Kick-off: arc-welding robot

Contract shops that weld frames, brackets and racks in short runs can't find enough welders. They want a six-axis robot arm for MIG/MAG welding, complete with wire feeder, wire spool and torch, that one operator serves at two tables. These shops run it themselves on two shifts and pay for every repair, so wear parts and drives must be replaceable on site with hand tools. We plan 600 a year.

The arm carries 5 kg at its tool flange and reaches 1,411 mm from its vertical axis to the centre of the wrist. It turns through at least 280 degrees about that axis, at 130 degrees a second or more, and repeats a point within ±0.1 mm. Seams are flat or horizontal. With a full spool it may weigh 190 kg at most, as the shops' hoists lift 200.

It stands on the cell's 16 mm steel floor plate, which has four M16 threads on a 236 mm square and, on the centre line, two 10 mm locating holes, 146 mm ahead of the vertical axis and 205 mm behind it. The tool flange follows ISO 9409-1-40-4-M6. Spools hold 15 kg of 1.2 mm wire and measure 270 mm across, 100 mm wide, with a 52 mm bore; one person changes them from the floor. The torch hose has a Euro connector. A 400 V control cabinet and the welding source stand beside the cell. Continuous welding current is 140 A.

Expect 5 to 45 °C, spatter and grinding dust. Welding current must never pass through the bearings. A torch that hits a fixture must give way and stop the robot.

The build should cost no more than €12,000, without cabinet and welding source. Processes and suppliers are open.

# The design

**Reach, and what hangs on it**

The shoulder sits 180 mm ahead of the vertical axis (A1), the link arm is 600 mm long, and the wrist centre lies 620 mm ahead of the elbow and 120 mm above it. That gives 180 + 600 + √(620² + 120²) = 1,411 mm.

Stretched out level, the shoulder (A2) is the worst case. My mass budget beyond it is 14 kg of link arm at 0.3 m, 32 kg of arm at 0.6 m, 12 kg of feeder at 0.65 m, 9 kg of wrist at 1.1 m and the 5 kg tool at 1.47 m. Together they ask 48.45 kg·m × 9.81 = 475 N m. With the forearm dipped, the feeder above the elbow leans forward, and the need rises to about 500.

**The spool stays off the arm**

A feeder on the floor needs a long torch hose that drags on the wire, so the feeder rides on the arm, close to the torch. The spool could ride there too, but its 15.7 kg would add 100 N m, and 600 N m is more than the shoulder drive gives. It therefore turns with the column on a sheet-steel stand, its axle 460 mm above the floor plate, where one person can lift it on.

**Three main drives, two sizes**

Three arcminutes of play in a planetary gearhead at A1 would let the wrist wander 1.2 mm. I choose cycloidal reducers of 121:1, whose own angular-contact bearings carry the next link.

A1 and A2 have the same reducer and the same 1.2 kW motor, so one spare of each serves both. 5.7 N m × 121 × 0.8 gives 550 N m against the 500 needed, so no balancer is fitted. A1 has no weight to hold. With about 65 kg·m² stretched out, the motor's rotor included, its 1,500 N m peak reaches 154 degrees a second in 0.12 s.

With the forearm level, the elbow (A3) holds the tool and wrist, 43 + 44 = 87 N m, while the rest of the arm roughly balances about it. Dipped, with the feeder leaning forward, it needs about 115. A smaller reducer, rated 167 N m, and a 0.75 kW motor do that.

Eight M10 screws of class 12.9 clamp each large carrier. At 38 kN each on a 50 mm radius, with friction of 0.15, they hold 2,280 N m.

**A slim wrist with its motors behind the elbow**

Motors in the wrist would shorten the drive. But three of them, 9 kg moved 0.64 m forward, add 57 N m at the shoulder and use up the 50 it has in hand. They would also put 72 mm square bodies and their cables beside the weld. So three equal 0.4 kW motors sit behind the elbow and drive three nested steel shafts. The two outer motors drive through toothed belts, the middle one through a bellows coupling.

Strain-wave units end each chain. With the tool's centre 0.25 m from the wrist centre and 0.13 m off A6:
- A4 needs about 14 N m and has 56.
- A5 needs about 14 N m and has 22.
- A6 needs 6.4 N m and has 16.

Over 40 K the aluminium arm outgrows its steel shafts by 0.2 mm. Each shaft is therefore held at its rear only, and its front end slides in a spline with 3 mm of room. The same splines let the whole wrist come off with eight M6 screws, its grease still inside.

**Castings that 600 a year can pay for**

Column, link arm and arm are hollow, with undercut rooms for reducers, shafts and belts. Pressure dies can't draw such rooms in one piece, and five dies would have to be paid back by 600 sets a year. Welded boxes would need straightening before boring. Sand casting with cores gives the rooms directly, and milling is left for seats, pads and a few openings. It asks for 1.5 degrees of draft and machining stock on each seat.

Those three, the fork and the head are aluminium A356, since every moving kilogram costs torque. The base doesn't move, so it is ductile iron. Platform, spool stand, feeder case and junction box are laser-cut sheet and plate, which need no tools of their own. The wrist's drive shafts are turned from alloy steel.

**Twelve cables round a turning column**

A hollow A1 drive would take the cables up the middle, but the motor on the axis is cheaper and leaves no room there. The cables roll instead in a U, 715 mm long and without a sleeve, between the pedestal and a steel drum. A door in the drum gives a hand room. At one point of the travel the cables tighten to an estimated 47 mm of bend radius. At 7.5 diameters the thickest, 7.2 mm, would want 54, so the motor cables are of a kind that bears 6 diameters, or 43 mm, and may cost more. The resolver cables, 5.4 mm thick, want only 41 at 7.5 diameters.

Above the column, the harness follows the link arm's outer face in conduit. Welding current (a 50 mm² lead), gas and the feeder's control lead take a second conduit, with a free loop beside the base.

**Stops for the full motor**

At 185 mm radius the A1 peak arrives as 1,500 / 0.185 = 8.1 kN. The drum is 8 mm plate because it carries this blow from the stop block to the base, through nine M8 screws. A2, A3 and A5 also have buffers. I have yet to work out the strength of all these stops, and what a run-on at speed does to those of A2 and A3.

**Keeping current and collisions out of the gears**

The torch stands on a 42 mm high post of phenolic laminate. The wire drive is live, so its plate stands on 16 mm insulators, and laminate parts it from motor and shaft. A bought collision sensor in the torch holder switches at 1 degree and yields up to 3.5.

Lip seals, O-rings and flange sealant close the gear chambers. The junction box is welded all round and has a foam gasket.

**Order of assembly and of repair**

1. The base gets its drum and junction box. The column, with its A1 reducer, is lowered on and screwed from below.
2. The A2 reducer, both large motors, link arm and arm follow.
3. The nested shafts, belts and wrist motors go in from both ends of the arm. A hatch gives access to the belts.
4. The wrist is built on the bench and plugged on.
5. Torch, platform, feeder and spool come next, then the cables and the drum's door.

Sprung gauge pins and V notches on all six axes restore the zero after a repair.

**Check against the brief**

- Payload 5 kg: met by estimate on every axis but A2. Its tenth in hand rests on my mass budget and leaves out the motor's torque at 45 °C. If weighing and the motor's data don't confirm it, A2 needs a stronger motor or a balancer.
- Reach 1,411 mm: met.
- Turn of 280 degrees at 130 degrees a second: met, with 310 at 154.
- Repeatability ±0.1 mm: to be tested.
- Mass 190 kg: met by estimate, 127 kg of robot and 35 of feeder, stand, full spool and torch, 162 in all; to be weighed.
- Floor plate, flange, spool and Euro connector: met. Only about 3 mm of iron remains between the front locating pin and the foot's edge, which must be checked against the press fit.
- 140 A: the leads are laid out for 160 A; heating is to be tested.
- Current kept from bearings: met by the insulators; resistance with spatter on them is to be tested.
- Torch collision: the torch gives way by 3.5 degrees, about 17 mm at its tip, and the sensor signals a stop. The robot can't halt within that at full speed and reach, as braking takes (1.41 + 0.49) m × 2.69 rad/s × 0.12 s / 2 = 0.31 m with the torch stretched ahead, its tip 0.49 m beyond the wrist centre: missed. The torch needs a mount that lets it break away altogether, at a force that has still to be worked out; its release at speed and how truly it seats again are to be tested.
- Repair on site: met for the A1 and wrist motors, torch, feed roll with its hub, and the wrist as a unit. To be tested for the wrist's belts, whose pulleys are bonded on. The A2 and A3 brakes sit in their motors, so the arm must be slung before these or their reducers come out; a safe way is still to be planned. For the A1 reducer the robot must leave its floor plate, to free the carrier. It weighs 162 kg and the shops' hoists lift 200, so they can set it on an open stand and bolt it down; how the column is held safely while its reducer comes out is to be tested.
- 5 to 45 °C, spatter and dust: sealing to be tested.
- Two shifts: cable life to be tested, as the motor cables' 4 mm in hand is an estimate; reducer life needs a sum from the real duty.
- €12,000: not costed. Sand castings, shared drives, no balancer and untooled sheet parts serve it.

These weak spots stay open:
- The supply conduit bends to an estimated 79 mm. At 7.5 diameters that suits cables up to 10.5 mm: the control lead, but not the thicker welding lead. It is tight for the conduit too, so the path needs wider bends.
- The torch hose allows about 180 degrees of A4 and A6 together each way, and bends too sharply with the torch turned up. Flat and horizontal seams avoid that, but the controller must bar such poses, or the hose needs another path.
- While the link arm leans back, programs must keep A3 above -80 degrees, or the wire conduit drags over the A1 motor. It must be led clear, or the limit built into the controller.
The gravest one:
- A run-on at full speed and reach carries some 230 J. It crushes the A1 buffers and can overload their mounting, which must then be renewed. The arm could then swing on into the operator, so A1 needs dampers that take this energy and the motor's push at a force their mounting bears. Their stroke has to be worked out, and comes off the 30 degrees to spare.

I haven't put the torch's breakaway mount or the A1 dampers into the model that follows. Both hold up its release.

design.py (build123d, millimetres) builds the pieces and their assembly, and ends with product, the parts list, where each made piece names the folder of its shop programs. Its other words: bodies: what moves as one, the first standing still; joins: how the copies of a body hold; joints: a tree, each at 0 in the pose drawn; couples: gears, screws, belts and cables; cables: drawn only; order: each copy with the way it comes from, and how far; show: about six seconds of the product at work; stands: false if it is held, hung or bolted down; mounted: what a wall, door or bench holds; bends: pressed aside as the other moves; part_of: the larger machine; yearly: how many are made in a year; spec: the ratings, loads, sizes and flows of such a product; drives: what moves each axis; tools: tool points with their payload; harnesses: wires and cables with their ends, holds and runs, cut to length. Part 1 of 6:

FILE: design.py
"""Six-axis arc-welding robot, 5 kg at 1,411 mm, with wire feeder, spool and torch.

Each link has a frame of its own: x forward or along the forearm, y along the tilting axes, z up.
"""
import math
from bisect import bisect
from functools import cache
from itertools import accumulate
from types import SimpleNamespace as Sizes

from build123d import *


# Axes. Angles count from an upright link arm and a level forearm.
SHOULDER_X, SHOULDER_Z, LINK_LENGTH, ELBOW_DROP, FOREARM, FLANGE_X = 180, 400, 600, 120, 620, 115
POSE = {"A1": -2, "A2": -23, "A3": 32, "A4": 17, "A5": 38, "A6": 0}
LIMITS = {"A1": (-155, 155), "A2": (-90, 155), "A3": (-105, 68), "A4": (-350, 350), "A5": (-130, 130), "A6": (-350, 350)}  # A1 to A3 and A5 have buffers beyond these

# Threads and holes
PITCH = {3: 0.5, 4: 0.7, 5: 0.8, 6: 1, 8: 1.25, 10: 1.5, 12: 1.75, 16: 2}
TAP_DRILL = {3: 2.5, 4: 3.3, 5: 4.2, 6: 5, 8: 6.8, 10: 8.5, 12: 10.2, 16: 14}
CLEAR = {3: 3.4, 4: 4.5, 5: 5.5, 6: 6.6, 8: 9, 10: 11, 12: 13, 16: 18}
CLINCH_HOLE = {4: 5.4, 5: 6.4}
DRILL_POINT, LEAD_IN, STOCK, DRAFT, FLAT = 140, 0.5, 3, 1.5, 0.5
PRESS, SLIP = 0.03, 0.03  # interference of pressed parts, and play of wheels on their shafts
DIAMOND_RELIEF, DIAMOND_PRESS = 0.5, 0.02  # a dowel beside a spigot or a round dowel is a diamond pin, relieved toward it
SEAT_FIT, LIGHT_FIT, HOUSING_FIT = 0.012, 0.01, 0.01  # bearings of clearance C3, on m5 and in N6
SEAT_6002, SEAT_6804, SEAT_6805, SEAT_6806 = (d + SEAT_FIT for d in (15, 20, 25, 30))
SEAT_6800, SEAT_6802, SEAT_6803, SEAT_6901 = (d + LIGHT_FIT for d in (10, 15, 17, 12))
SEAT_6700, STUB, SMALL_STUB = 10.005, 10 - SLIP, 7.99
BORE_6002, BORE_6800, BORE_6802, BORE_6803, BORE_6805, BORE_6806, BORE_MR128 = (d - HOUSING_FIT for d in (32, 19, 24, 26, 37, 42, 12))
SLIDE_6002, SLIDE_6700, SLIDE_6803, SLIDE_6806, SLIDE_F698 = 32.02, 15.02, 26.02, 42.02, 19.02  # G6, for outer rings that float, or go in when their inner rings are already seated
# Snap rings without lugs, by their shaft (10) or bore: diameter of the groove, thickness, width
SNAP, SNAP_PLAY = {10: (9.5, 1, 1.3), 19: (19.6, 1.2, 1.75), 26: (26.8, 1.2, 1.75), 32: (33, 1.5, 2.3), 37: (38, 1.5, 2.3), 42: (43.2, 1.5, 2.3)}, 0.1

# Cycloidal reducers, z from the output face toward the motor. Diameter, mass and rating of sizes 60 N and 20 E
CYCLOID = {
    "large": Sizes(flange=183, spigot=151, output=128, case_circle=168, plug_circle=138, case_screw=8, output_circle=100, output_screw=10, scale=17 / 18, module=1, teeth=17),
    "small": Sizes(flange=145, spigot=124, output=102, case_circle=135, plug_circle=102, case_screw=6, output_circle=75, output_screw=8, scale=0.75, module=0.9, teeth=15)}
CASE_FRONT, CASE_HEADS, CASE_SEAT, CASE_BACK, CHAMBER, MOTOR_SEAT, PILOT = 5, 16, 38, 60, 61, 80, 3
CASE_SCREWS, RING_PINS, STAGE, ECCENTRIC = 16, 40, 3, 1.2
OUTPUT_ANGLES = [side + turn for side in (90, 270) for turn in (-39, -13, 13, 39)]
DISC_Z, DISC_WIDTH, CROSS_PIN_Z = (22, 33), 10, 62
A1_FACE, HUB_FACE = 230, -92
# A large carrier's eight M10 of class 12.9, at 38 kN each, hold 2,280 N m by friction
CARRIER_DOWEL_CIRCLE, CARRIER_DOWEL_SUNK, PRESSURE_RING = 72, {"A1": 8, "A2": 12}, Sizes(d=120, bore=76, thick=5)

# Servo motors, z from the flange face toward the cap
MOTOR = {
    "large": Sizes(width=104, length=160, pilot=80, lip=5, circle=115, screw=8, shaft=19, stub=30, cap=17, sockets=((0, 135), (0, 85))),
    "medium": Sizes(width=86, length=160, pilot=70, lip=5, circle=100, screw=6, shaft=14, stub=30, cap=17, sockets=((0, 137), (0, 91))),
    "small": Sizes(width=72, length=150, pilot=50, lip=2.5, circle=80, screw=5, shaft=14, stub=36, cap=8, sockets=((-16, 50), (16, 50)))}
MOTOR_FLANGE, SEAT_MARGIN, SOCKET_RISE, SOCKET_NOSE, PLUG_LENGTH = 10, 5.5, 20, 14, 46
PILOT_CORD, PILOT_CHAMFER = 1.5, 2.1  # an O-ring in the chamfer round each main motor's pilot, squeezed 18%

# Base
FOOT_HALF, FOOT_CORNER, FOOT_THICK, ANCHOR_HALF = 155, 136, 18, 118
GUARD_R, GUARD_WALL, GUARD_Z, GUARD_SCREW_Z = 148, 8, (20, 207), 33
BASE_SEAT, TONGUE_X, TONGUE_Z, RIM_Z = 206, -250, 20, 42
LOCATING_X, LOCATING_TOP = (146, -205), 11  # two pins into the floor plate
STOP_X, STOP_Z, STOP_HALF, STOP_THICK, BUFFER_HIGH = 185, 196, 12, 20, 16
BOX_X, BOX_Y, BOX_HEIGHT, BOX_WALL = (-266, -154), (-165, 80), 154, 2
BOX_SCREWS = [(x, y) for x in (-175, -235) for y in (-10, 30)]
BOARD_SIZE, BOARD_AT, BOARD_HOLES, BOARD_THICK, STANDOFF = (92, 112), (-208, -84), (82, 102), 1.6, 8
POWER_SOCKET, DATA_SOCKET = (12, 125), (-68, 142)

# Column
SKIRT_R, SKIRT_Z, HOOD_R, HOOD_BORE, COLUMN_BACK = 128, 208, 108, 188, -112
WINDOW_HALF, WINDOW_TOP = 62, 246  # way of the harness through the skirt
STAND_Y, STAND_SCREWS = 134, [(x, z) for x in (-45, 20) for z in (232, 272)]
EYE_Y, EYE_Z = 12, 511
STOP_LENGTH, STOP_COLLAR, FRONT_STOP, REAR_STOP = 68, 28, (122, -112, 228), (18, -114, 273)
BRACKET_SCREWS, BRACKET_DOWELS = ([(side * y, 277) for side in (-1, 1)] for y in (18, 38))
BRACKET_TOP, BRACKET_BACK, BRACKET_HALF, BRACKET_WALL, BRACKET_CLAMPS = 326, -200, 50, 15, [(-159, -40), (-156, 10)]
BRACKET_ANGLE = Sizes(long=120, short=80, wall=14)

# Link arm: rows of height, outer y, inner y, half width
LINK_ROWS = [(-96, -156, -96, 96), (10, -160, -98, 96), (90, -180, -113, 85), (165, -192, -128, 75), (280, -197, -129, 74), (400, -195, -129, 72), (500, -190, -129, 69), (595, -182, -129, 66), (666, -180, -129, 66)]
LINK_ROOM = [(30, -150, -120, 46), (90, -166, -127, 56), (165, -179, -141, 57), (280, -184, -142, 57), (400, -182, -142, 55), (500, -177, -142, 49), (580, -170, -141, 34)]
LINK_HUBS = {"large": Sizes(z=0, boss=150, recess=124, cover=-172, seat=-111), "small": Sizes(z=LINK_LENGTH, boss=116, recess=92, cover=-188, seat=-134)}
BUFFER_Y, BUFFER_Z, RIB_HALF = -112, (163, 505), 38
LINK_CLAMP_AT, LINK_CLAMP_Z, HUB_COVER = (-42, -200), (205, 385), 2

# Arm: rows of x, half width, half height
ARM_ROWS = [(-91, 125, 46), (-30, 121, 46), (30, 106, 46), (90, 85, 47), (150, 65, 48), (210, 53, 49), (270, 51, 50), (338, 56, 55)]
ARM_BACK, ARM_FRONT, ARM_WALL, BULKHEAD, MOTOR_PITCH, PLATE_THICK, SPACER_LENGTH = -88, 335, 8, (-48, -34), 80, 12, 36
PLATE_SCREWS, PLATE_DOWELS = [(y, z) for y in (-80, 0, 80) for z in (-40.5, 40.5)], [(y, 40.5) for y in (-55, 55)]
HATCH_X, HATCH_Y, HATCH_Z, HATCH_SCREWS = (-80, -54), (8, 64), 48, [(-64, y) for y in (-71, 0, 71)]  # two windows over the belts
PAD_Z, PAD_SCREWS = 80, [(-12, -50), (-12, 50), (85, -22), (85, 22)]
ELBOW_STOP, ELBOW_COLLAR = (111, -56, -93), 36
NOSE_POCKETS, NOSE_POCKET = (45, 135, 225, 315), Sizes(x=(287, 323), half=23, floor=40.5)  # two of the wrist's screws lie in each
WRIST_CIRCLE, WRIST_SPREAD = 96, 15

# Three nested shafts, along the arm's x. Each is placed at its rear end alone. Their front ends plug one after the other into the mouths of the
# wrist's own shafts, with involute splines, and slide there as the arm warms: 0.2 mm in 40 K, with 3 of room
NESTED = {"A4": Sizes(d=27, bore=21, rear=-62, hub=24, seat=SEAT_6805, bearing=(-44.5, -37.5), teeth=50, mouth=333, front=351),
          "A5": Sizes(d=19, bore=11, rear=-86.5, hub=17, seat=SEAT_6803, bearing=(-70, -65), teeth=32, mouth=385, front=400),
          "A6": Sizes(d=STUB, bore=0, rear=-98, teeth=18, mouth=403, front=415)}
SPLINE = Sizes(module=0.5, angle=25, shift=-0.5, play=0.02, gap=3, neck=8, lead=0.8)  # the hobs have 25 degrees, not 30

# Strain-wave units, z from the output face
WAVE = {
    "large": Sizes(flange=120, body=100, output=84, spigot=90, front=8, head=12.5, seat=25, length=45, circle=110, screws=20, screw=4, hub=20, cup=64, mouth=32),
    "small": Sizes(flange=78, body=63, output=52, spigot=48, front=11, head=14, seat=22, length=26, circle=70, screws=12, screw=3, hub=11, cup=42, mouth=28)}
A4_FACE, A5_FACE, A6_FACE, HEAD_SIDE, TRUNNION_BORE = 430, 42, 101, -36, 30

# Fork: rows of x, far y, near y, half height, fullness
FORK_ROWS = [(-196, -49, 49, 49, 2), (-170, -52, 54, 53, 2.05), (-140, -53, 58, 54, 2.15), (-116, -53, 60, 51, 2.3), (-95, -53, 61, 36, 2.8), (-76, -53, 61, 25, 3.6), (-40, -53, 62, 25, 4.5), (-4, -53, 62, 25, 5)]
FORK_BACK, CROTCH, PRONG_GAP, NEAR_FACE, COVER_FACE, BELT_FLOOR = A4_FACE - FOREARM, -78, (-37, A5_FACE), 63, -56, -45
CROSS_X = {"A5": -143.5, "A6": -105}  # belts 380-5M and 305-5M
# Each belt's tension roller runs on an eccentric: its screw's x and z, its throw, and its seat's height. A half turn takes up 1.7 and 2.6 mm of belt
TENSIONER = {"A5": Sizes(x=-63, z=12.9, throw=-2, seat=15), "A6": Sizes(x=-44, z=11.8, throw=2, seat=4.5)}
ROLLER_D, ROLLER_ROOM = 24, 29
COVER_R, POCKET_R, COVER_HEIGHT = 31, 22, 16
COVER_SCREWS = [(x, z) for x in (-135, -84, -9) for z in (-26.5, 26.5)]
PRONG_CIRCLE, PRONG_POCKETS, PRONG_SPREAD, PRONG_SEAT = 42, (45, 135, 225, 315), 12, 54
FORK_CIRCLE, FORK_ANGLES, FORK_SEAT, FORK_SPIGOT = 52, (0, 60, 120, 240, 300), -170, 39.96
MITRE_TEETH, MITRE_MODULE, MITRE_BACK = 22, 1.25, 21
BELT_PITCH, BELT_CORD, GROOVE, GROOVE_DEPTH, ARM_TEETH, WRIST_TEETH = 5, 0.57, 3.2, 2.2, 24, 18  # HTD 5M
PULLEY_Z = {"A6": 47.5, "A5": 58}
A5_BUFFER = Sizes(thick=12, wide=14, high=52, pitch=31)  # in the crotch
GEAR_BEARING_X, THRUST_X, THRUST_FLANGE = CROSS_X["A5"] - MITRE_BACK - 9, (-88, -82), Sizes(d=22, thick=1.5)  # the bearings that place the two gear shafts
BEARING_CAP = Sizes(d=40, thick=2, spigot=23, groove=(-2.6, -1.2))  # under the buffer

# Mastering gauges: a sprung pin on one link is pushed into a V notch on the next, and a dial gauge on its head finds the deepest place
GAUGE_PITCH, GAUGE_THICK, GAUGE_D, GAUGE_HEAD = 30, 7, 10, 12
GAUGE_NOSE, GAUGE_PIN, NOTCH_DEPTH, NOTCH_ROOT = {"long": 55, "short": 14}, Sizes(d=4, head=6.5, high=1.5, seat=4.5, point=1.5), 4, 0.1
BRIDGE = Sizes(wide=16, high=10.5, foot=(-48, -31), step=3.5, screw=-40)

# Wire feeder, in the arm's frame
FEEDER_X, FEEDER_Y, FEEDER_Z, HOOD_WALL, CHASSIS_WALL = (-124, 193), (-82, 102), (100, 262), 1.5, 2
WIRE_Y, WIRE_Z, ROLL_X, ROLL_D = 54, 175, 70, 30
KNOB_X, KNOB_Z = (-74, 130), 131
FEEDER_FEET = [(x, y) for x in (-90, 160) for y in (-55, 78)]
FEED_PLATE_Y, PIVOT_X, GUIDE_X, TENSION_X, INSULATOR_HIGH = (26, 38), 32, 43, 113, 16
MOTOR_INSULATOR = Sizes(half=32, rim=5, spigot=52, sunk=5, screws=26)
PLATFORM_X, PLATFORM_Y, PLATFORM_WALL, LINER_AT = (-348, 188), (-80, 102), 4, (60, 135)

# Spool and its stand, in the column's frame
SPOOL_AT, SPOOL_D, COIL_D, SPOOL_WIDTH, SPOOL_BORE = (-62, 460), 270, 248, 100, 52
STAND_WALL, STAND_X, SHELF_Z, SHELF_Y = 5, (-160, 45), 740, 256
OUTLETS = [(-132, 170), (15, 200)]
STRIP_X, STRIP_Y, STRIP_SCREWS = (-105, 45), 152, (-50, 5)

# Torch, in the tool flange's frame; the flange is ISO 9409-1-40-4-M6
FLANGE_CIRCLE, TORCH_OFFSET, SHELF_TOP, INSULATOR_X, HOLDER_X, HOLDER_R = 40, 130, 61, 92, (50, 112), 27
NECK_D, NECK_ROOT, NECK_STRAIGHT, NECK_R, NECK_ANGLE, NECK_END = 18, 158, 82, 110, 50, 24
SENSOR_PIVOT, SENSOR_TILT = 118, 3.5  # the sensor switches at 1 degree


# ---------------------------------------------------------------- places and common features

def facing(way, x=0, y=0, z=0):
    """A place whose z points the given way."""
    normal = [(1 if way[0] == "+" else -1) * (way[1] == name) for name in "XYZ"]
    return Plane((x, y, z), x_dir=(0, 1, 0) if way[1] == "X" else (1, 0, 0), z_dir=normal).location


def up(z):
    return Pos(0, 0, z)


def spin(angle):
    return Rot(0, 0, angle)


FLIP, HERE = Rot(180, 0, 0), Location()


def bolt_circle(place, d, angles, start=0):
    """Places on a circle: at the given angles, or so many evenly spaced."""
    angles = [start + 360 * k / angles for k in range(angles)] if isinstance(angles, int) else angles
    return [place * spin(a) * Pos(d / 2, 0, 0) for a in angles]


def each(places, step):
    return [p * step for p in places]


def turned(profile, places=(HERE,), mode=Mode.ADD):
    """Revolves a profile of (diameter, z) corners; a third number chamfers that corner."""
    corners, points = [Vector(p[0] / 2, p[1]) for p in profile], []
    for k, p in enumerate(profile):
        here, others = corners[k], (corners[k - 1], corners[(k + 1) % len(corners)])
        points += [here + (o - here).normalized() * p[2] for o in others] if len(p) > 2 else [here]
    with BuildPart(mode=Mode.PRIVATE) as feature:
        with BuildSketch(Plane.XZ):
            Polygon(*points, align=None)
        revolve(axis=Axis.Z)
    add([p * feature.part for p in places], mode=mode)


def rod(d, z0, z1, places=(HERE,), bore=0, mode=Mode.ADD):
    turned([(bore, z0), (d, z0), (d, z1), (bore, z1)], places, mode)


def bored(places, d, depth, above=0, lead=0):
    """Flat-bottomed or through holes, going down from each place."""
    mouth = [(d, -lead), (d + 2 * lead, 0)] if lead else [(d, above)]
    turned([(0, -depth), (d, -depth), *mouth, (0, above)], places, Mode.SUBTRACT)


def faced(places, d, above=10):
    """Spot faces, level with each place."""
    rod(d, 0, above, places, mode=Mode.SUBTRACT)


def tapped(places, size, depth):
    """Blind threads, with the tap drill two pitches deeper."""
    drill, floor = TAP_DRILL[size], -depth - 2 * PITCH[size]
    tip = drill / 2 / math.tan(math.radians(DRILL_POINT / 2))
    turned([(0, floor - tip), (drill, floor), (drill, -depth), (size, -depth), (size, 0), (0, 0)], places, Mode.SUBTRACT)


def outline(points, radius=0):
    """A polygon's sketch; a third number rounds that corner."""
    with BuildSketch(mode=Mode.PRIVATE) as sketch:
        Polygon(*[p[:2] for p in points], align=None)
        for p in points:
            if r := p[2] if len(p) > 2 else radius:
                fillet(sketch.vertices().sort_by_distance((*p[:2], 0))[0], r)
    return sketch.sketch


def rectangle(x0, x1, y0, y1, radius=0):
    return outline([(x0, y0), (x1, y0), (x1, y1), (x0, y1)], radius)


def oval(x0, x1, radius):
    with BuildSketch(mode=Mode.PRIVATE) as sketch:
        with Locations(((x0 + x1) / 2, 0)):
            SlotCenterToCenter(x1 - x0, 2 * radius)
    return sketch.sketch


def prism(sketch, z0, z1, places=(HERE,), mode=Mode.ADD, taper=0):
    for p in places:
        extrude(p * up(z0) * sketch, abs(z1 - z0), dir=Plane(p).z_dir * (1 if z1 > z0 else -1), taper=taper, mode=mode)


def block(x0, x1, y0, y1, z0, z1, places=(HERE,), mode=Mode.ADD, radius=0):
    prism(rectangle(x0, x1, y0, y1, radius), z0, z1, places, mode)


def flat(d, z0, z1, mode=Mode.SUBTRACT):
    """The driving flat on a shaft, or its mate in a bore."""
    half = math.sqrt(d * FLAT) + 0.2
    block(d / 2 - FLAT, d / 2 + 0.5, -half, half, z0, z1, mode=mode)


def countersunk(place, d):
    """The lead-in of a bore with a flat; it clears the fillet at the shaft's shoulder."""
    turned([(0, -1.5), (d - 2, -1.5), (d + 1, 0), (0, 0)], [place], Mode.SUBTRACT)


def snap_groove(d, place):
    """A snap ring's groove, going up from the face of the bearing that it keeps."""
    groove, thick, _ = SNAP[d]
    rod(groove if groove > d else d + 1, 0, thick + SNAP_PLAY, [place], min(groove, d - 1), Mode.SUBTRACT)


def spanner_flats(across, z0, z1):
    block(across / 2, across, -across, across, z0, z1, bolt_circle(HERE, 0, 2), Mode.SUBTRACT)


def notch(place, length):
    """A 90 degree V along x, its root at the place."""
    prism(oval(-length / 2, length / 2, NOTCH_ROOT + NOTCH_DEPTH), NOTCH_DEPTH, 0, [place], Mode.SUBTRACT, 45)


def fold(corner, outward, toward, wall, radius, span, top):
    """A square bend and its flange. corner lies on the outside mould line; top is a height, or the outline from the span's end back to its start."""
    place, reach = Plane(corner, x_dir=Vector(outward).cross(Vector(toward)), z_dir=toward).location, wall + radius
    top = top if isinstance(top, list) else [(span[1], top), (span[0], top)]
    edge = place * facing("-Y", 0, -reach) * rectangle(*span, 0, wall)
    revolve(edge, Axis((place * Pos(0, -reach, reach)).position, Plane(place).x_dir), 90)
    prism(outline([(span[0], reach), (span[1], reach), *top]), 0, wall, [place * facing("-Y")])


def section(x, y0, y1, high, n0, n1):
    """A drafted outline across x, from y0 to y1 and high to each side; n is 2 for an ellipse, 6 for nearly square."""
    y, half, edges, count = (y0 + y1) / 2, (y1 - y0) / 2, [], 20
    for h in (high, -high):
        lean, fine = math.tan(math.radians(DRAFT)) * high, []
        for k in range(401):
            t, power = k * math.pi / 400, 2 / (n1 if k < 200 else n0)
            rise = math.sin(t) ** power if 0 < k < 400 else 0
            fine.append(Vector(x, y + (half - lean * rise) * math.copysign(abs(math.cos(t)) ** power, math.cos(t)), h * rise))
        run = [0, *accumulate((b - a).length for a, b in zip(fine, fine[1:]))]
        spots = [(bisect(run, s := run[-1] * k / count) - 1, s) for k in range(1, count)]
        points = [fine[0], *(fine[i] + (fine[i + 1] - fine[i]) * ((s - run[i]) / (run[i + 1] - run[i])) for i, s in spots), fine[-1]]
        ways = [Vector(0, -lean, way * h).normalized() * (run[-1] / count) for way in (1, -1)]
        edges.append(Edge.make_spline(points, ways, parameters=list(range(count + 1)), scale=False))
    return Wire(edges)


def even(rows, count):
    """Rows at even steps, on curves through the given ones that never overshoot them."""
    steps = [math.hypot(b[0] - a[0], max(abs(v - u) for u, v in zip(a[1:4], b[1:4]))) for a, b in zip(rows, rows[1:])]
    rates = [[(v - u) / h for u, v in zip(a, b)] for a, b, h in zip(rows, rows[1:], steps)]
    slopes = [rates[0], *([2 * p * q / (p + q) if p * q > 0 else 0 for p, q in zip(a, b)] for a, b in zip(rates, rates[1:])), rates[-1]]
    out = []
    for i in range(count):
        s, k = i * sum(steps) / (count - 1), 0
        while k < len(steps) - 1 and s > steps[k]:
            s, k = s - steps[k], k + 1
        t, h = s / steps[k], steps[k]
        out.append([(1 + 2 * t) * (1 - t) ** 2 * a + t * (1 - t) ** 2 * h * p + t * t * (3 - 2 * t) * b + t * t * (t - 1) * h * q
                    for a, b, p, q in zip(rows[k], rows[k + 1], slopes[k], slopes[k + 1])])
    return out


def barrel(row, way):
    """Rows that close an end as a barrel about y."""
    x, y0, y1, r, *fullness = row
    return [(x + way * r * (1 - math.sqrt(1 - f * f)), y0, y1, r * f, *fullness) for f in (0.12, 0.2, 0.3, 0.4, 0.5, 0.6, 0.7, 0.8, 0.87, 0.93, 0.97, 0.99, 1)]


def sculpted(rows, count, at=Plane.XY):
    return Solid.make_loft([at * section(*r) for r in even(rows, count)])


def flared(rows, count=15):
    """A tube that widens into an oval, through rows of x, half width and half height."""
    with BuildPart(mode=Mode.PRIVATE) as tube:
        for x, wide, high in even(rows, count):
            with BuildSketch(Plane.YZ.offset(x)):
                SlotOverall(2 * max(wide, high + 0.5), 2 * high)
        loft()
    return tube.part


def ridged(place, half, above=6):
    """Drafts an end that stands across the parting, to both sides of the place's x axis."""
    fall = half * math.tan(math.radians(DRAFT))
    prism(outline([(-half, -fall), (0, 0), (half, -fall), (half, above), (-half, above)]), -half, half, [place * facing("+X")], Mode.SUBTRACT)


# Where the reducers' output faces lie, each in the frame of the link that holds the case, then of the link on the carrier
CASE_AT = {"A1": up(A1_FACE), "A2": facing("+Y", SHOULDER_X, HUB_FACE, SHOULDER_Z), "A3": facing("+Y", 0, HUB_FACE, -ELBOW_DROP),
           "A4": facing("-X", A4_FACE), "A5": facing("-Y", 0, A5_FACE), "A6": facing("-X", A6_FACE)}
OUTPUT_AT = {"A1": up(A1_FACE), "A2": facing("+Y", 0, HUB_FACE), "A3": facing("+Y", 0, HUB_FACE, LINK_LENGTH),
             "A4": facing("-X", FORK_BACK), "A5": facing("-Y", 0, A5_FACE), "A6": facing("-X", A6_FACE - FLANGE_X)}
# The seat of each gauge's cartridge, and the root and length of its notch on the next link. They meet with A3 at -45 degrees and the others at 0
GAUGE_AT = {"A1": facing("-Y", 0, -130, 222), "A2": facing("-Y", 0, -111, -108), "A3": facing("+Y", -67, -41, -ELBOW_DROP - 67),
            "A4": facing("-Y", 435, -67.5), "A5": facing("+X", 54, 49), "A6": facing("-Y", 104.5, -46.5)}
NOTCH = {"A1": (facing("-Y", 0, -71, 222) * spin(90), 8), "A2": (facing("-Y", SHOULDER_X, -52, SHOULDER_Z - 108) * spin(90), 8), "A3": (facing("+Y", 0, -100.5, BUFFER_Z[1]) * spin(90), 8),
         "A4": (facing("-Y", 435 - FOREARM, -48), 4), "A5": (facing("+X", 36, 49), 6), "A6": (facing("-Y", 104.5 - FLANGE_X, -27), 7)}
GAUGE_SIZE = {"A1": "long", "A2": "long", "A3": "long", "A4": "short", "A5": "short", "A6": "short"}
HOLDER_AT, FILLER_AT = facing("+Y", 48, 26) * spin(90), facing("+Y", 381, 53) * spin(90)


def case_holes(place, size, z=CASE_SEAT):
    return bolt_circle(place * up(z) * FLIP, CYCLOID[size].case_circle, CASE_SCREWS)


def output_holes(place, size, z=0):
    return bolt_circle(place * up(z) * FLIP, CYCLOID[size].output_circle, OUTPUT_ANGLES)


def carrier_dowels(place):
    return bolt_circle(place, CARRIER_DOWEL_CIRCLE, 2, 90)


def motor_holes(place, size):
    return bolt_circle(place, MOTOR[size].circle, 4, 45)


def plug_holes(place, size):
    return bolt_circle(place * up(MOTOR_SEAT), CYCLOID[size].plug_circle, (180, 270))


def wave_holes(place, size, z):
    return bolt_circle(place * up(z) * FLIP, WAVE[size].circle, WAVE[size].screws, 180 / WAVE[size].screws)


def gauge_holes(place):
    return bolt_circle(place, GAUGE_PITCH, 2)


def bridge_seat(place):
    """The groove that keys a gauge's bridge, and its thread."""
    floor = place * up(-BRIDGE.high)
    block(BRIDGE.foot[0] - 10, 0, -BRIDGE.wide / 2, BRIDGE.wide / 2, 0, 12, [floor], Mode.SUBTRACT, 6.5)
    tapped([floor * Pos(BRIDGE.screw, 0)], 5, 8)


def grease_ports(places, depth):
    """Threads for M8 plugs, and the ways on from them."""
    tapped(places, 8, 10)
    bored(places, 5.5, depth)


def reducer_seat(place, size, motor, reach):
    """Flange seat, spigot bore and grease chamber for a cycloidal reducer, and the motor's seat behind them."""
    c, m = CYCLOID[size], MOTOR[motor]
    seat, back = place * up(CASE_SEAT) * FLIP, place * up(MOTOR_SEAT)
    faced([seat], c.flange + reach)
    bored([seat], c.spigot, CHAMBER - CASE_SEAT, lead=1)
    half = m.width / 2 + SEAT_MARGIN
    block(-half, half, -half, half, 0, 10, [back], Mode.SUBTRACT, 25)
    faced(plug_holes(place, size), 15)
    bored([back], m.pilot, 20, lead=PILOT_CHAMFER)
    tapped(case_holes(place, size), c.case_screw, 2.5 * c.case_screw)
    tapped(motor_holes(back, motor), m.screw, m.screw + 6)  # blind, to keep the grease in
    bored(plug_holes(place, size), 8, 20)


# ---------------------------------------------------------------- castings

ANCHORS = [Pos(x, y, FOOT_THICK - 2) for x in (-ANCHOR_HALF, ANCHOR_HALF) for y in (-ANCHOR_HALF, ANCHOR_HALF)]
GUARD_ANGLES = range(-150, 151, 30)
GUARD_SCREWS = [spin(a) * facing("+X", GUARD_R, 0, GUARD_SCREW_Z) for a in GUARD_ANGLES]
LOCATING_PINS = [Pos(x, 0) for x in LOCATING_X]
A1_DRAIN = facing("+Y", 0, 72, 217)
PEDESTAL = [(156, 32), (146, A1_FACE + PILOT + STOCK)]
LOOP_CLAMP, DRAINS = spin(110) * Pos(105, 0, FOOT_THICK), bolt_circle(up(FOOT_THICK), 204, 4)


@cache
def base_casting():
    with BuildPart() as base:
        with BuildSketch(Plane.XY.offset(-STOCK)) as foot:
            with BuildLine():
                for k in range(4):
                    ThreePointArc(*[Vector(p).rotate(Axis.Z, 90 * k) for p in ((FOOT_CORNER, -FOOT_CORNER), (FOOT_HALF, 0), (FOOT_CORNER, FOOT_CORNER))])
            make_face()
            fillet(foot.vertices(), 22)
        with BuildSketch(Plane.XY.offset(FOOT_THICK)):
            add(foot.sketch_local)
            scale(by=0.99, about=(0, 0, 0))
        loft()
        fillet(base.edges().group_by(Axis.Z)[-1], 3)
        turned([(0, 10), (176, 10), (176, 20), *PEDESTAL, (0, A1_FACE + PILOT + STOCK)])  # pedestal
        turned([(252, 10), (287, 10), (285, RIM_Z, 1.5), (256, RIM_Z, 2)])  # rim that centres the guard
        prism(rectangle(TONGUE_X - STOCK, -130, -28, 48, 8), -STOCK, TONGUE_Z + STOCK, taper=2)  # tongue under the junction box
    return base.part


@cache
def base_core():
    with BuildPart() as core:
        turned([(0, -40), (228, -40), (236, -STOCK), (228, 7), (150, 7), (136, 20), (126, BASE_SEAT - 8), (118, BASE_SEAT - 2), (0, BASE_SEAT - 2)])
    return core.part


@cache
def make_base():
    with BuildPart() as base:
        add(base_casting())
        add(base_core(), mode=Mode.SUBTRACT)
        split(bisect_by=Plane.XY)
        top = up(A1_FACE + PILOT)
        faced([top], 160)
        bored([top], CYCLOID["large"].output, PILOT, lead=LEAD_IN)
        bored(output_holes(HERE, "large", BASE_SEAT), CLEAR[10], 30)
        faced(output_holes(HERE, "large", BASE_SEAT), 18)
        bored(carrier_dowels(OUTPUT_AT["A1"]), 10, CARRIER_DOWEL_SUNK["A1"] + 0.5)
        rod(2 * GUARD_R + 20, TONGUE_Z, RIM_Z, bore=2 * (GUARD_R - GUARD_WALL) - 0.4, mode=Mode.SUBTRACT)
        block(TONGUE_X - 10, -146, -40, 60, TONGUE_Z, 30, mode=Mode.SUBTRACT)
        faced([facing("-X", TONGUE_X)], 120)
        bored([Pos(x, y, TONGUE_Z) for x, y in BOX_SCREWS], 6, TONGUE_Z)
        bored(ANCHORS, CLEAR[16], FOOT_THICK)
        bored(DRAINS, CLEAR[6], FOOT_THICK)
        faced(ANCHORS, 32)
        tapped(GUARD_SCREWS, 8, 23.5)
        bored(each(LOCATING_PINS, up(TONGUE_Z)), 10, TONGUE_Z)
        faced([Pos(GUARD_R, 0, LOCATING_TOP)], 16)  # notch round the front pin, open at the foot's edge
        faced([A1_DRAIN], 15)
        grease_ports([A1_DRAIN], 64)  # old grease leaves past the discs and the input gears
        bored([Pos(0, 12, A1_FACE)], 7, 17)
        notch(*NOTCH["A1"])
        bored([LOOP_CLAMP], 8, FOOT_THICK)
    return base.part


SHOULDER_STOPS = [facing("+X", *FRONT_STOP), Pos(*REAR_STOP)]
EYE, SKIRT_CLAMP = Pos(SHOULDER_X, EYE_Y, EYE_Z), spin(122) * Pos(103, 0, SKIRT_Z) * spin(-17) * FLIP  # the clamp aims the loop along the pedestal
LOOP_GUIDE, LOOP_GUIDE_SCREWS = Sizes(r=(78, 126), arc=(-130, 112), thick=3), bolt_circle(up(SKIRT_Z) * FLIP, 234, (-106, 30, 120))


@cache
def column_pocket():
    """The room of the A1 motor."""
    with BuildPart() as pocket:
        prism(rectangle(-150, 62, -100, 60, 10), A1_FACE + MOTOR_SEAT + STOCK, 530)
    return pocket.part


@cache
def column_bell():
    """The cored room of the A1 reducer."""
    seat, roof = A1_FACE + CASE_SEAT - STOCK, A1_FACE + CHAMBER - STOCK
    with BuildPart() as room:
        turned([(0, SKIRT_Z - 40), (213, SKIRT_Z - 40), (213, SKIRT_Z + 10), (194, seat), (145, seat), (143, roof), (74, roof), (74, 320), (0, 320)])
        block(-WINDOW_HALF, WINDOW_HALF, SKIRT_Z - 30, WINDOW_TOP, -150, -70, [facing("+X")], radius=8)
        prism(outline([(80, 226), (108, 226, 6), (204, 294, 4), (150, 298, 20), (102, 330, 5), (102, 258, 4), (80, 258)]), -34, 14, [facing("-Y")])
        prism(oval(0, 12, 9), 40, -56, [SKIRT_CLAMP], Mode.SUBTRACT)  # rib for the loop's clamp
    return room.part


@cache
def column_hood():
    """The cored rooms of the A2 motor and reducer."""
    floor, roof = HUB_FACE + MOTOR_SEAT + STOCK, HUB_FACE + CHAMBER - STOCK
    with BuildPart() as room:
        turned([(0, -85), (145, -85), (143, roof), (74, roof), (74, floor), (HOOD_BORE - 4, floor, 6), (HOOD_BORE + 2, 90), (0, 90)], [facing("+Y", SHOULDER_X, 0, SHOULDER_Z)])
    return room.part


@cache
def column_casting():
    shoulder, top = facing("+Y", SHOULDER_X, 0, SHOULDER_Z), A1_FACE + MOTOR_SEAT + STOCK

    def rim(angle):
        return Vector(SHOULDER_X, SHOULDER_Z) + Vector(HOOD_R + 1, 0).rotate(Axis.Z, angle)

    with BuildPart() as cheek:
        with BuildSketch(Plane.XZ) as side:
            with BuildLine():
                ThreePointArc(rim(-54), rim(45), rim(126))
                Polyline(rim(126), (-42, 374), (-66, 262), (40, 216), (112, 216), rim(-54))
            make_face()
            fillet(side.vertices().filter_by(lambda v: v.X < 100 or v.Y < 220), 26)
        extrude(amount=90, both=True, taper=DRAFT)
        with BuildSketch(Plane.XY.offset(190)):
            with BuildLine():
                sweep_back = Spline((300, 45), (190, 46), (70, 71), (-80, 72), tangents=[(-1, 0), (-1, 0)])
                Polyline(sweep_back @ 1, (-80, -27), (300, -27), sweep_back @ 0)
            make_face()
        extrude(amount=330, mode=Mode.INTERSECT)
        fillet(cheek.faces().sort_by(Axis.Y)[0].edges(), 9)
        fillet(cheek.faces().sort_by(Axis.Y)[-1].edges(), 5)
    with BuildPart() as column:
        with BuildSketch(Plane.XZ) as bell:
            Polygon((0, SKIRT_Z - 6), (SKIRT_R, SKIRT_Z - 2), (SKIRT_R, 232), (112, 272), (106, top + 1), (0, top + 5), align=None)
            fillet(bell.vertices().filter_by(lambda v: v.X > 0 and v.Y > 220), 18)
        revolve(axis=Axis.Z)
        add(cheek.part)
        prism(rectangle(-62, 37, 214, 290, 14), -80, -STAND_Y - STOCK, [facing("-Y")], taper=3)  # pad for the spool stand
        nose, crown = FRONT_STOP[0] + STOCK + 2, REAR_STOP[2] + STOCK + 2
        prism(outline([(-14, 209), (nose, 209), (nose, 250), (45, crown), (-4, crown)], 8), 10, 133, [facing("-Y")], taper=DRAFT)  # ledge for the A2 stops
        prism(outline([(-90, -52), (-90, 52), (COLUMN_BACK - 6, 50), (COLUMN_BACK - 6, -50)]), 255, 296)
        turned([(0, HUB_FACE + CASE_SEAT - STOCK), (193, HUB_FACE + CASE_SEAT - STOCK), (196, -20), (0, -20)], [shoulder])
        prism(oval(-110, -90, 11), 20, STOCK - HUB_FACE - CASE_SEAT, [facing("-Y", SHOULDER_X, 0, SHOULDER_Z) * spin(90)], taper=DRAFT)  # boss for the A2 notch
        turned([(0, -16), (52, -16), (28, 2), (0, 2.5)], [EYE])
        ridged(facing("-X", COLUMN_BACK - 4, 0, 260) * spin(90), 90, 20)
    return column.part


@cache
def make_column():
    with BuildPart() as column:
        add(column_casting())
        add([column_pocket(), column_bell(), column_hood()], mode=Mode.SUBTRACT)
        faced([facing("-Z", z=SKIRT_Z)], 2 * SKIRT_R + 4)
        reducer_seat(CASE_AT["A1"], "large", "large", 2)
        reducer_seat(CASE_AT["A2"], "large", "large", 17)
        faced([facing("-X", COLUMN_BACK, 0, 255)], 190, 30)
        tapped([facing("-X", COLUMN_BACK, y, z) for y, z in BRACKET_SCREWS], 10, 17)
        bored([facing("-X", COLUMN_BACK, y, z) for y, z in BRACKET_DOWELS], 10, 18)
        faced([facing("+Y", -12, STAND_Y, 252)], 150)
        tapped([facing("+Y", x, STAND_Y, z) for x, z in STAND_SCREWS], 10, 17)
        faced([GAUGE_AT["A1"] * Pos(55, 7)], 190)
        bored([GAUGE_AT["A1"]], GAUGE_D, 28)
        faced([NOTCH["A2"][0] * up(2)], 44)
        notch(*NOTCH["A2"])
        faced(SHOULDER_STOPS, STOP_COLLAR + 1, 45)
        faced([EYE], 36)
        tapped(SHOULDER_STOPS, 12, 22)
        bored([EYE], 12, 22)
        tapped([SKIRT_CLAMP], 8, 14)
        tapped(LOOP_GUIDE_SCREWS, 5, 10)
    return column.part


ALONG_LINK = Plane(x_dir=(0, 0, 1), z_dir=(-1, 0, 0), origin=(0, 0, 0))
LINK_BUFFERS = [facing(way, side * RIB_HALF, BUFFER_Y, z) for z in BUFFER_Z for way, side in (("+X", 1), ("-X", -1))]
BUFFER_SEATS = [facing("-Y", side * (RIB_HALF + 16), BUFFER_Y - 10.5, z) * Face.make_rect(32, 44) for z in BUFFER_Z for side in (1, -1)]
LINK_CLAMPS = [facing("-Y", *LINK_CLAMP_AT, z) for z in LINK_CLAMP_Z]
HUB_DRAINS = [facing("-Y", 0, hub.seat, hub.z) for hub in LINK_HUBS.values()]  # old grease leaves past the discs and the input gears


def hub_cover_holes(size):
    hub = LINK_HUBS[size]
    return bolt_circle(facing("-Y", 0, hub.cover, hub.z), (hub.boss + hub.recess) / 2, 4, 45)


@cache
def link_casting():
    rows = [(*r, 3, 7) for r in LINK_ROWS]
    with BuildPart() as link:
        add(sculpted(barrel(rows[0], 1) + rows[1:-1] + barrel(rows[-1], -1)[::-1], 44, ALONG_LINK))
        for hub in LINK_HUBS.values():
            ends = {"+Y": HUB_FACE + PILOT + 4, "-Y": hub.cover - 4}
            with BuildPart():
                rod(hub.boss, ends["-Y"] - 1, ends["+Y"] + 1, [facing("+Y", z=hub.z)])
                for side, y in ends.items():
                    ridged(facing(side, 0, y, hub.z) * spin(90), hub.boss)
        for z in BUFFER_Z:  # cross ribs that carry the buffers
            for way in (1, -1):
                prism(oval(-24, 0, 14), 0, way * (RIB_HALF + 2), [facing("+X", 0, BUFFER_Y, z)], taper=2)
        for way in (1, -1):  # lug for the A2 gauge
            prism(rectangle(-113, -97, -120, -85, 3), 0, way * 11, [facing("+X")], taper=DRAFT)
        x, y = LINK_CLAMP_AT
        for z in LINK_CLAMP_Z:  # pads for the conduit clamps
            for end in (x - 13, 6):
                prism(rectangle(y - STOCK, y + 19, z - 14, z + 14, 3), 0, end, [facing("+X")], taper=DRAFT)
    return link.part


@cache
def link_core():
    with BuildPart() as core:
        add(sculpted([(*r, 3, 4) for r in LINK_ROOM], 16, ALONG_LINK))
        for hub in LINK_HUBS.values():
            turned([(0, hub.cover - 40), (hub.recess, hub.cover - 40), (hub.recess, hub.seat - 2, 2), (0, hub.seat - 2)], [facing("+Y", z=hub.z)])
    return core.part


@cache
def make_link_arm():
    with BuildPart() as link:
        add(link_casting())
        add(link_core(), mode=Mode.SUBTRACT)
        for size, hub in LINK_HUBS.items():
            c, face = CYCLOID[size], facing("+Y", 0, HUB_FACE, hub.z)
            faced([face * up(PILOT), facing("-Y", 0, hub.cover, hub.z)], hub.boss + 2)
            bored([face * up(PILOT)], c.output, PILOT, lead=LEAD_IN)
            screws = output_holes(face, size, hub.seat - HUB_FACE)
            bored(screws, CLEAR[c.output_screw], 50)
            faced(screws, c.output_screw + 7, 3)
            tapped(hub_cover_holes(size), 4, 9)
        faced(HUB_DRAINS[:1], PRESSURE_RING.d + 1, 6)
        bored(carrier_dowels(OUTPUT_AT["A2"]), 10, CARRIER_DOWEL_SUNK["A2"] + 0.5)
        extrude(BUFFER_SEATS, 30, dir=(0, 1, 0), mode=Mode.SUBTRACT)
        tapped(LINK_BUFFERS, 6, 12)
        block(-20, 52, -15, 15, 0, 6, LINK_CLAMPS, Mode.SUBTRACT)
        tapped(LINK_CLAMPS, 8, 14)
        faced(HUB_DRAINS, 15, 3)
        grease_ports(HUB_DRAINS, 44)
        faced([GAUGE_AT["A2"]], 18, 4)
        bored([GAUGE_AT["A2"]], GAUGE_D, 15)
        notch(*NOTCH["A3"])
    return link.part


WRIST_SCREWS = bolt_circle(facing("-X", ARM_FRONT), WRIST_CIRCLE, [a + s * WRIST_SPREAD for a in NOSE_POCKETS for s in (-1, 1)])
WRIST_GRIP, WRIST_DOWEL = ARM_FRONT - NOSE_POCKET.x[1], facing("+X", ARM_FRONT, 0, WRIST_CIRCLE / 2)
NOSE_OUTLINE = rectangle(*NOSE_POCKET.x, -NOSE_POCKET.half, NOSE_POCKET.half, 5.5)
BULKHEAD_RING = facing("-X", NESTED["A4"].bearing[0])
ELBOW_WEB = (HUB_FACE + CASE_SEAT - 2, HUB_FACE + MOTOR_SEAT + 2)
RISER_PAD = facing("-Z", 0, -33, -197)
HATCHES = [rectangle(*HATCH_X, *sorted(side * y for y in HATCH_Y), 7) for side in (1, -1)]
HATCH_PAD = rectangle(HATCH_X[0] - 7, HATCH_X[1] + 7, -79, 79, 10)


@cache
def arm_casting():
    far, near = ELBOW_WEB
    with BuildPart() as web:
        with BuildSketch(Plane.XZ):
            with BuildLine():
                ring = CenterArc((0, -ELBOW_DROP), 76, 182, 176)
                Polyline(ring @ 1, (80, -1), (-80, -1), ring @ 0)
            make_face()
        extrude(amount=70)
        prism(outline([(far, -200), (near, -200), (near + 4, 0), (far - 4, 0)]), -100, 100, [facing("+X")], Mode.INTERSECT)
        fillet(web.faces().sort_by(Axis.Y)[-1].edges().filter_by(lambda e: e.center().Z < -2), 5)
    with BuildPart() as fin:  # carries the A3 stop
        prism(outline([(50, -150), (128, -108, 20), (150, -2), (50, -2)]), 0, 70, [facing("-Y")])
        prism(outline([(far - 0.5, -160), (far + 20, -160), (far + 24, 0), (far - 4.5, 0)]), 0, 160, [facing("+X")], Mode.INTERSECT)
    with BuildPart() as lug:  # carries the A3 gauge
        prism(outline([(-75.5, -199, 9), (-20, -194), (-20, -2), (-79.2, -2)]), 0, 70, [facing("-Y")])
        prism(outline([(far + 1, -200), (far + 17, -200), (far + 21, 0), (far - 3, 0)]), -100, 0, [facing("+X")], Mode.INTERSECT)
    with BuildPart() as arm:
        add(flared(ARM_ROWS))
        ridged(facing("+X", ARM_FRONT + STOCK), 60)
        ridged(facing("-X", ARM_BACK - STOCK), 130)
        add([web.part, fin.part, lug.part])
        for x, y in PAD_SCREWS[1::2]:  # pads for the feeder's platform
            prism(oval(-y, y, 17), 20, PAD_Z + STOCK, [Pos(x, 0) * spin(90)], taper=4)
        prism(oval(-15, 15, 11), -10, STOCK, [RISER_PAD], taper=5)
        prism(HATCH_PAD, 40, HATCH_Z + 2, taper=DRAFT)
    return arm.part


@cache
def arm_core():
    """Belt chamber, the windows of the bulkhead and the passage of the shafts."""
    rows = [(x, wide - ARM_WALL - 1, high - ARM_WALL - 1) for x, wide, high in ARM_ROWS[1:-1]]
    with BuildPart() as core:
        waist, throat = (250, 42, 41), (NOSE_POCKET.x[0], 34, 33)
        add([flared([(BULKHEAD[1], *rows[0][1:]), *rows[1:-1], waist], 10), flared([waist, throat], 2), flared([throat, (ARM_FRONT - 20, 32, 31)], 2)])
        prism(oval(-MOTOR_PITCH, MOTOR_PITCH, 34), ARM_BACK - 45, BULKHEAD[0] - 2, [facing("+X")])
        rod(44, BULKHEAD[0] - 5, BULKHEAD[1] + 5, [facing("+X", 0, y) for y in (-62, 62)])
        rod(52, ARM_FRONT - 30, ARM_FRONT + 45, [facing("+X")])
    return core.part


@cache
def make_arm():
    back, front, bulkhead = facing("-X", ARM_BACK), facing("+X", ARM_FRONT), facing("-X", BULKHEAD[0])
    with BuildPart() as arm:
        add(arm_casting())
        add(arm_core(), mode=Mode.SUBTRACT)
        faced([back, front], 270)
        reducer_seat(CASE_AT["A3"], "small", "medium", 2)
        bored([front], 58, 6, lead=LEAD_IN)
        prism(NOSE_OUTLINE, NOSE_POCKET.floor, 60, [Rot(a, 0, 0) for a in NOSE_POCKETS], Mode.SUBTRACT)
        bored(each(WRIST_SCREWS, up(WRIST_GRIP)), CLEAR[6], WRIST_GRIP)
        bored([WRIST_DOWEL], 6, 9)
        faced([bulkhead], 44, 4)
        bored([bulkhead], BORE_6805, NESTED["A4"].bearing[1] - BULKHEAD[0], lead=LEAD_IN)  # bearing 6805
        snap_groove(37, BULKHEAD_RING)
        bored([bulkhead], 33, 16)
        tapped([facing("-X", ARM_BACK, y, z) for y, z in PLATE_SCREWS], 5, 12)
        faced([up(PAD_Z)], 260)
        tapped([Pos(x, y, PAD_Z) for x, y in PAD_SCREWS], 8, 18)
        bored([facing("-X", ARM_BACK, y, -z) for y, z in PLATE_DOWELS], 6, 9)
        prism(HATCH_PAD, HATCH_Z, HATCH_Z + 5, mode=Mode.SUBTRACT)
        for window in HATCHES:
            prism(window, 30, HATCH_Z, mode=Mode.SUBTRACT)
        bored([Pos(x, y, HATCH_Z) for x, y in HATCH_SCREWS], 4, 16)
        faced([facing("-Y", *ELBOW_STOP)], ELBOW_COLLAR + 1)
        bored([facing("-Y", *ELBOW_STOP)], 16, 26)
        faced([GAUGE_AT["A3"]], 28, 4)
        bored([GAUGE_AT["A3"]], GAUGE_D, 16)
    return arm.part


PRONG_SCREWS = bolt_circle(facing("+Y", 0, PRONG_SEAT), PRONG_CIRCLE, [a + s * PRONG_SPREAD for a in PRONG_POCKETS for s in (-1, 1)])
PRONG_POCKET, PRONG_POCKET_AT = oval(-4.5, 4.5, 4.5), each(bolt_circle(facing("+Y", 0, PRONG_SEAT), PRONG_CIRCLE - 1, PRONG_POCKETS), spin(90))
FORK_SCREWS = bolt_circle(facing("+X", FORK_SEAT), FORK_CIRCLE, FORK_ANGLES)
KEEPER_SCREWS = [facing("-Y", sum(CROSS_X.values()) / 2, BELT_FLOOR, z) for z in (-15, 15)]
FORK_DOWELS, A5_PILOT, A5_PILOT_HOLE = bolt_circle(facing("-X", FORK_BACK), 68, 2, 90), facing("-Y", 0, A5_FACE), 6 - PRESS
FORK_PLUGS = [facing("+Z", -128, 0, 45), facing("-Z", -128, 0, -45)]  # each in an oval recess
FORK_RECESS = oval(-12, 12, 8)
HOSE_HOLES = [facing("+Y", -126, 58, z) for z in (-16, 16)]  # for a hose holder
FORK_RING = facing("-X", GEAR_BEARING_X)
CROTCH_AT = facing("+X", CROTCH) * spin(90)

BUFFER_SCREWS = bolt_circle(HERE, A5_BUFFER.pitch, 2)


def belt_room(radius):
    """The outline of the belts' pocket, with a bay for the tension rollers."""
    with BuildSketch(mode=Mode.PRIVATE) as room:
        add(oval(CROSS_X["A5"], 0, radius))
        with Locations((0, TENSIONER["A5"].z)):
            add(oval(TENSIONER["A5"].x, TENSIONER["A6"].x, ROLLER_ROOM / 2))
    return room.sketch


@cache
def fork_casting():
    with BuildPart() as hub:
        turned([(0, 30), (76, 30), (76, NEAR_FACE + 1), (0, NEAR_FACE + 3)], [facing("+Y")])
        fillet(hub.edges().filter_by(GeomType.CIRCLE).sort_by(Axis.Y)[-1], 6)
    with BuildPart() as fork:
        add(sculpted([(*r, r[-1]) for r in FORK_ROWS], 18))
        add(hub.part)
        prism(oval(CROSS_X["A5"], 0, COVER_R), 20, 4 - COVER_FACE, [facing("-Y")])
        ridged(facing("-Y", -70, COVER_FACE - STOCK), 110)
        ridged(facing("-X", FORK_BACK - PILOT - STOCK), 60)
        for way in (1, -1):
            prism(rectangle(CROTCH + STOCK, 60, PRONG_GAP[0] + STOCK, PRONG_GAP[1] - STOCK, 9), 0, way * 60, mode=Mode.SUBTRACT, taper=-DRAFT)
    return fork.part


@cache
def fork_core():
    """The gear chamber and the bores of the cross shafts."""
    with BuildPart() as core:
        rod(26, FORK_BACK - 36, -93, [facing("+X")])
        rod(24, 0, 30 - COVER_FACE, [facing("-Y", x) for x in CROSS_X.values()])
    return core.part


@cache
def make_fork():
    back, cover = facing("-X", FORK_BACK), facing("-Y", 0, COVER_FACE)
    with BuildPart() as fork:
        add(fork_casting())
        add(fork_core(), mode=Mode.SUBTRACT)
        block(CROTCH, 70, *PRONG_GAP, -60, 60, mode=Mode.SUBTRACT, radius=11)
        faced([facing("+Y", 0, NEAR_FACE)], 90)
        prism(PRONG_POCKET, 0, 12, PRONG_POCKET_AT, Mode.SUBTRACT)
        bored(PRONG_SCREWS, CLEAR[4], 14)
        turned([(0, PILOT), (FORK_SPIGOT, PILOT), (FORK_SPIGOT, 0), (120, 0), (120, 10), (0, 10)], [back], Mode.SUBTRACT)
        bored([back * up(PILOT)], 35, 8, lead=LEAD_IN)  # lip seal
        bored([back * up(PILOT - 8)], SLIDE_6002, 20.5, lead=LEAD_IN)  # bearing 6002
        snap_groove(32, FORK_RING)
        for d, end in ((30.5, -91), (SLIDE_F698, CROTCH)):  # gear chamber, and the seat of bearing F698
            bored([back], d, end - FORK_BACK)
        bored([CROTCH_AT], BEARING_CAP.spigot, CROTCH - THRUST_X[1] + THRUST_FLANGE.thick, lead=LEAD_IN)
        bored(FORK_DOWELS, 6, 9)
        faced(FORK_SCREWS, 10, 100)
        bored(FORK_SCREWS, CLEAR[5], 25)
        faced([cover * Pos(-70, 0)], 240)
        prism(belt_room(POCKET_R), 0, COVER_FACE - BELT_FLOOR, [cover], Mode.SUBTRACT)
        crossings = [facing("-Y", x, BELT_FLOOR) for x in CROSS_X.values()]
        bored(crossings, BORE_6002, -BELT_FLOOR - MITRE_BACK, lead=LEAD_IN)
        bored(crossings, 30, 39)
        bored([facing("-Y", 0, BELT_FLOOR)], SLIDE_6806, 7, lead=LEAD_IN)  # bearing 6806
        bored([A5_PILOT], A5_PILOT_HOLE, 10)  # reamed in line with that seat
        bored([facing("-Y", 0, BELT_FLOOR)], 38, 9)
        tapped(KEEPER_SCREWS, 3, 8)
        tapped([cover * Pos(x, z) for x, z in COVER_SCREWS], 3, 8)
        bored([facing("-Y", t.x, BELT_FLOOR, t.z) for t in TENSIONER.values()], 4, PRONG_GAP[0] - BELT_FLOOR)
        tapped([CROTCH_AT * p for p in BUFFER_SCREWS], 4, 9)
        prism(FORK_RECESS, 0, 12, FORK_PLUGS, Mode.SUBTRACT)
        grease_ports(FORK_PLUGS, 32)
        tapped(HOSE_HOLES, 4, 11)
        notch(*NOTCH["A4"])
        notch(*NOTCH["A5"])
    return fork.part


GENERATOR_SCREW_Y, TRUNNION_SCREW_Y = 11.5, -29
HEAD_PLUGS = [facing("+Z", 0, -14, 26), facing("-Z", 0, GENERATOR_SCREW_Y, -37.4)]  # through the drain a key reaches the set screws of the A5 wave generator
TRUNNION_SCREWS = [facing("+Z", 0, TRUNNION_SCREW_Y, 20.5), facing("-Z", 0, TRUNNION_SCREW_Y, -20.5)]


@cache
def head_casting():
    with BuildPart() as head:
        with BuildSketch() as barrel_side:
            Polygon((0, -40), (27, -40), (29, -8), (39, 4), (39, 24), (0, 24), align=None)
            fillet(barrel_side.vertices().filter_by(lambda v: -10 < v.Y < 10), 8)
        revolve(axis=Axis.Y)
        ridged(facing("+Y", 0, 23), 40)
        ridged(facing("-Y", 0, HEAD_SIDE - STOCK), 40)
        with BuildSketch() as neck:
            Polygon((5, 0), (5, 21), (59, 26), (68, 39), (83, 39), (83, 0), align=None)
            fillet(neck.vertices().filter_by(lambda v: 50 < v.X < 70), 4)
        revolve(axis=Axis.X)
        ridged(facing("+X", 82), 40)
        for way in (1, -1):  # pads for the gauges
            prism(rectangle(41, 61, 8, 28.5, 3), 0, way * 24, taper=DRAFT)
            prism(rectangle(56, 76, -39.5, -18, 3), 0, way * 11, taper=DRAFT)
    return head.part


def wave_seat(place, size, depth):
    """Flange seat, spigot bore and threads for a strain-wave unit."""
    w = WAVE[size]
    seat = place * up(w.seat) * FLIP
    faced([seat], w.flange + 2)
    bored([seat], w.spigot, depth, lead=LEAD_IN)
    tapped(wave_holes(place, size, w.seat), w.screw, 2 * w.screw + 1)


@cache
def make_head():
    with BuildPart() as head:
        add(head_casting())
        wave_seat(CASE_AT["A5"], "small", 4.1)
        wave_seat(CASE_AT["A6"], "small", 4)
        side = facing("-Y", 0, HEAD_SIDE)
        faced([side], 64)
        bored([side], TRUNNION_BORE, 55, lead=LEAD_IN)
        bored([facing("+X", 75)], BORE_6002, 51, lead=LEAD_IN)  # bearings 6002
        bored([facing("+X", 75)], 29.8, 70)
        block(-30, 30, -13, 8, 0, 10, [HOLDER_AT], Mode.SUBTRACT)
        tapped(gauge_holes(HOLDER_AT), 4, 8)
        bored(bolt_circle(HOLDER_AT, 12, 2), 3, 5)
        bridge_seat(GAUGE_AT["A6"])
        faced(HEAD_PLUGS, 14)
        bored(HEAD_PLUGS[:1], 8, 13)
        grease_ports(HEAD_PLUGS[1:], 25)
        bored(TRUNNION_SCREWS, 4, 7, 9)
    return head.part


# ---------------------------------------------------------------- base and column fittings

GUARD_ARC, DOOR_ARC, DOOR_NOTCH = (-174, 108), (108.4, 185.6), Sizes(angle=153, z=(42, 100), radius=12)


def make_guard(arc=GUARD_ARC):
    """The black drum round the harness's loop, rolled from plate. Nine M8 lead the A1 stop's blow from it into the base."""
    with BuildPart() as guard:
        with BuildSketch(Plane(spin(arc[0]) * facing("-Y"))):
            add(rectangle(GUARD_R - GUARD_WALL, GUARD_R, *GUARD_Z))
        revolve(axis=Axis.Z, revolution_arc=arc[1] - arc[0])
        bored([p for a, p in zip(GUARD_ANGLES, GUARD_SCREWS) if arc[0] < a < arc[1]], CLEAR[8], GUARD_WALL + 3, 1)
    return guard.part


def make_guard_door():
    """Comes off sideways, for a hand to lay the loop and shut both its clamps."""
    n = DOOR_NOTCH
    with BuildPart() as door:
        add(make_guard(DOOR_ARC))
        for out in (120, 155):
            half = out * math.tan(math.radians(20))
            with BuildSketch(Plane(spin(n.angle + 20) * facing("+X", out))):
                add(rectangle(-half, half, *n.z, n.radius))
        loft(mode=Mode.SUBTRACT)
    return door.part


GLIDE_TAPE, GLIDE_TOP = 0.5, 202  # lines both walls that guide the harness's loop


def make_pedestal_liner():
    (d0, z0), (d1, z1) = PEDESTAL
    top = d0 + (d1 - d0) * (GLIDE_TOP - z0) / (z1 - z0)
    return make_turned([(d0, z0), (d0 + 2 * GLIDE_TAPE, z0), (top + 2 * GLIDE_TAPE, GLIDE_TOP), (top, GLIDE_TOP)])


def make_guard_liner():
    r, (start, stop) = GUARD_R - GUARD_WALL, GUARD_ARC
    with BuildPart() as liner:
        with BuildSketch(Plane(spin(start) * facing("-Y"))):
            add(rectangle(r - GLIDE_TAPE, r, RIM_Z, GLIDE_TOP))
        revolve(axis=Axis.Z, revolution_arc=stop - start)
    return liner.part


def make_loop_guide():
    """Roofs the loop, so that it can't climb between pedestal and skirt."""
    g = LOOP_GUIDE
    with BuildPart() as guide:
        with BuildSketch(Plane(spin(g.arc[0]) * facing("-Y"))):
            add(rectangle(*g.r, SKIRT_Z - g.thick, SKIRT_Z))
        revolve(axis=Axis.Z, revolution_arc=g.arc[1] - g.arc[0])
        bored(each(LOOP_GUIDE_SCREWS, up(g.thick)), CLEAR[5], g.thick)
    return guide.part


SADDLE, STOP_ANGLE = Sizes(thick=16, angle=30, nose=198), 156.5


def make_stop_block():
    """A saddle, welded along the guard's rim, with a nose for the buffers."""
    with BuildPart() as stop:
        with BuildSketch(Plane.XY.offset(-STOP_THICK / 2)) as plan:
            Circle(GUARD_R + SADDLE.thick)
            Polygon((0, 0), *[Vector(250, 0).rotate(Axis.Z, side * SADDLE.angle) for side in (-1, 1)], align=None, mode=Mode.INTERSECT)
            add(rectangle(0, SADDLE.nose, -STOP_HALF, STOP_HALF, 2))
            Circle(GUARD_R, mode=Mode.SUBTRACT)
            fillet(plan.vertices().filter_by(lambda v: abs(abs(v.Y) - STOP_HALF) < 0.01 and v.X < STOP_X), 6)
        extrude(amount=STOP_THICK)
        bored([facing("+Y", STOP_X, STOP_HALF)], 6, 2 * STOP_HALF)
    return stop.part


def make_striker():
    """Welded under the cable bracket; its slanted ends meet the A1 buffers squarely."""
    inner, outer = (Vector(STOP_X + side * 12, STOP_HALF + BUFFER_HIGH).rotate(Axis.Z, STOP_ANGLE) for side in (-1, 1))
    half = [(inner.X, inner.Y), (outer.X, outer.Y), (BRACKET_BACK - 4, outer.Y)]
    with BuildPart() as striker:
        prism(outline([*half, *[(x, -y) for x, y in half[::-1]]], 2), -STOP_THICK / 2, STOP_THICK / 2)
    return striker.part


BOX_TOP = TONGUE_Z + BOX_HEIGHT
LID_SCREWS = [Pos(x, y, BOX_TOP) for x in (BOX_X[0] + 22, BOX_X[1] - 22) for y in (BOX_Y[0] + 15, BOX_Y[1] - 15)]
BOARD_POSTS = [Pos(sx * BOARD_HOLES[0] / 2, sy * BOARD_HOLES[1] / 2) for sx in (-1, 1) for sy in (-1, 1)]
POWER_AT, DATA_AT = facing("-X", BOX_X[0], *POWER_SOCKET), facing("-X", BOX_X[0], *DATA_SOCKET)
EARTH_AT, BOX_CLAMP = facing("-Y", -225, BOX_Y[1] - BOX_WALL, 150), facing("-X", BOX_X[0], -10, 52) * spin(128)
POWER_SCREWS = [Pos(x, y) for x in (-51.5, 51.5) for y in (-16, 16)]  # heavy-duty connector, size 16 B
BOX_NUTS = [*LID_SCREWS, *[POWER_AT * p for p in POWER_SCREWS], EARTH_AT]


FITTING_AT, GASKET, LID_THICK = facing("+X", BOX_X[1], 18, 70), 2, 3
LID_TOP = GASKET + LID_THICK
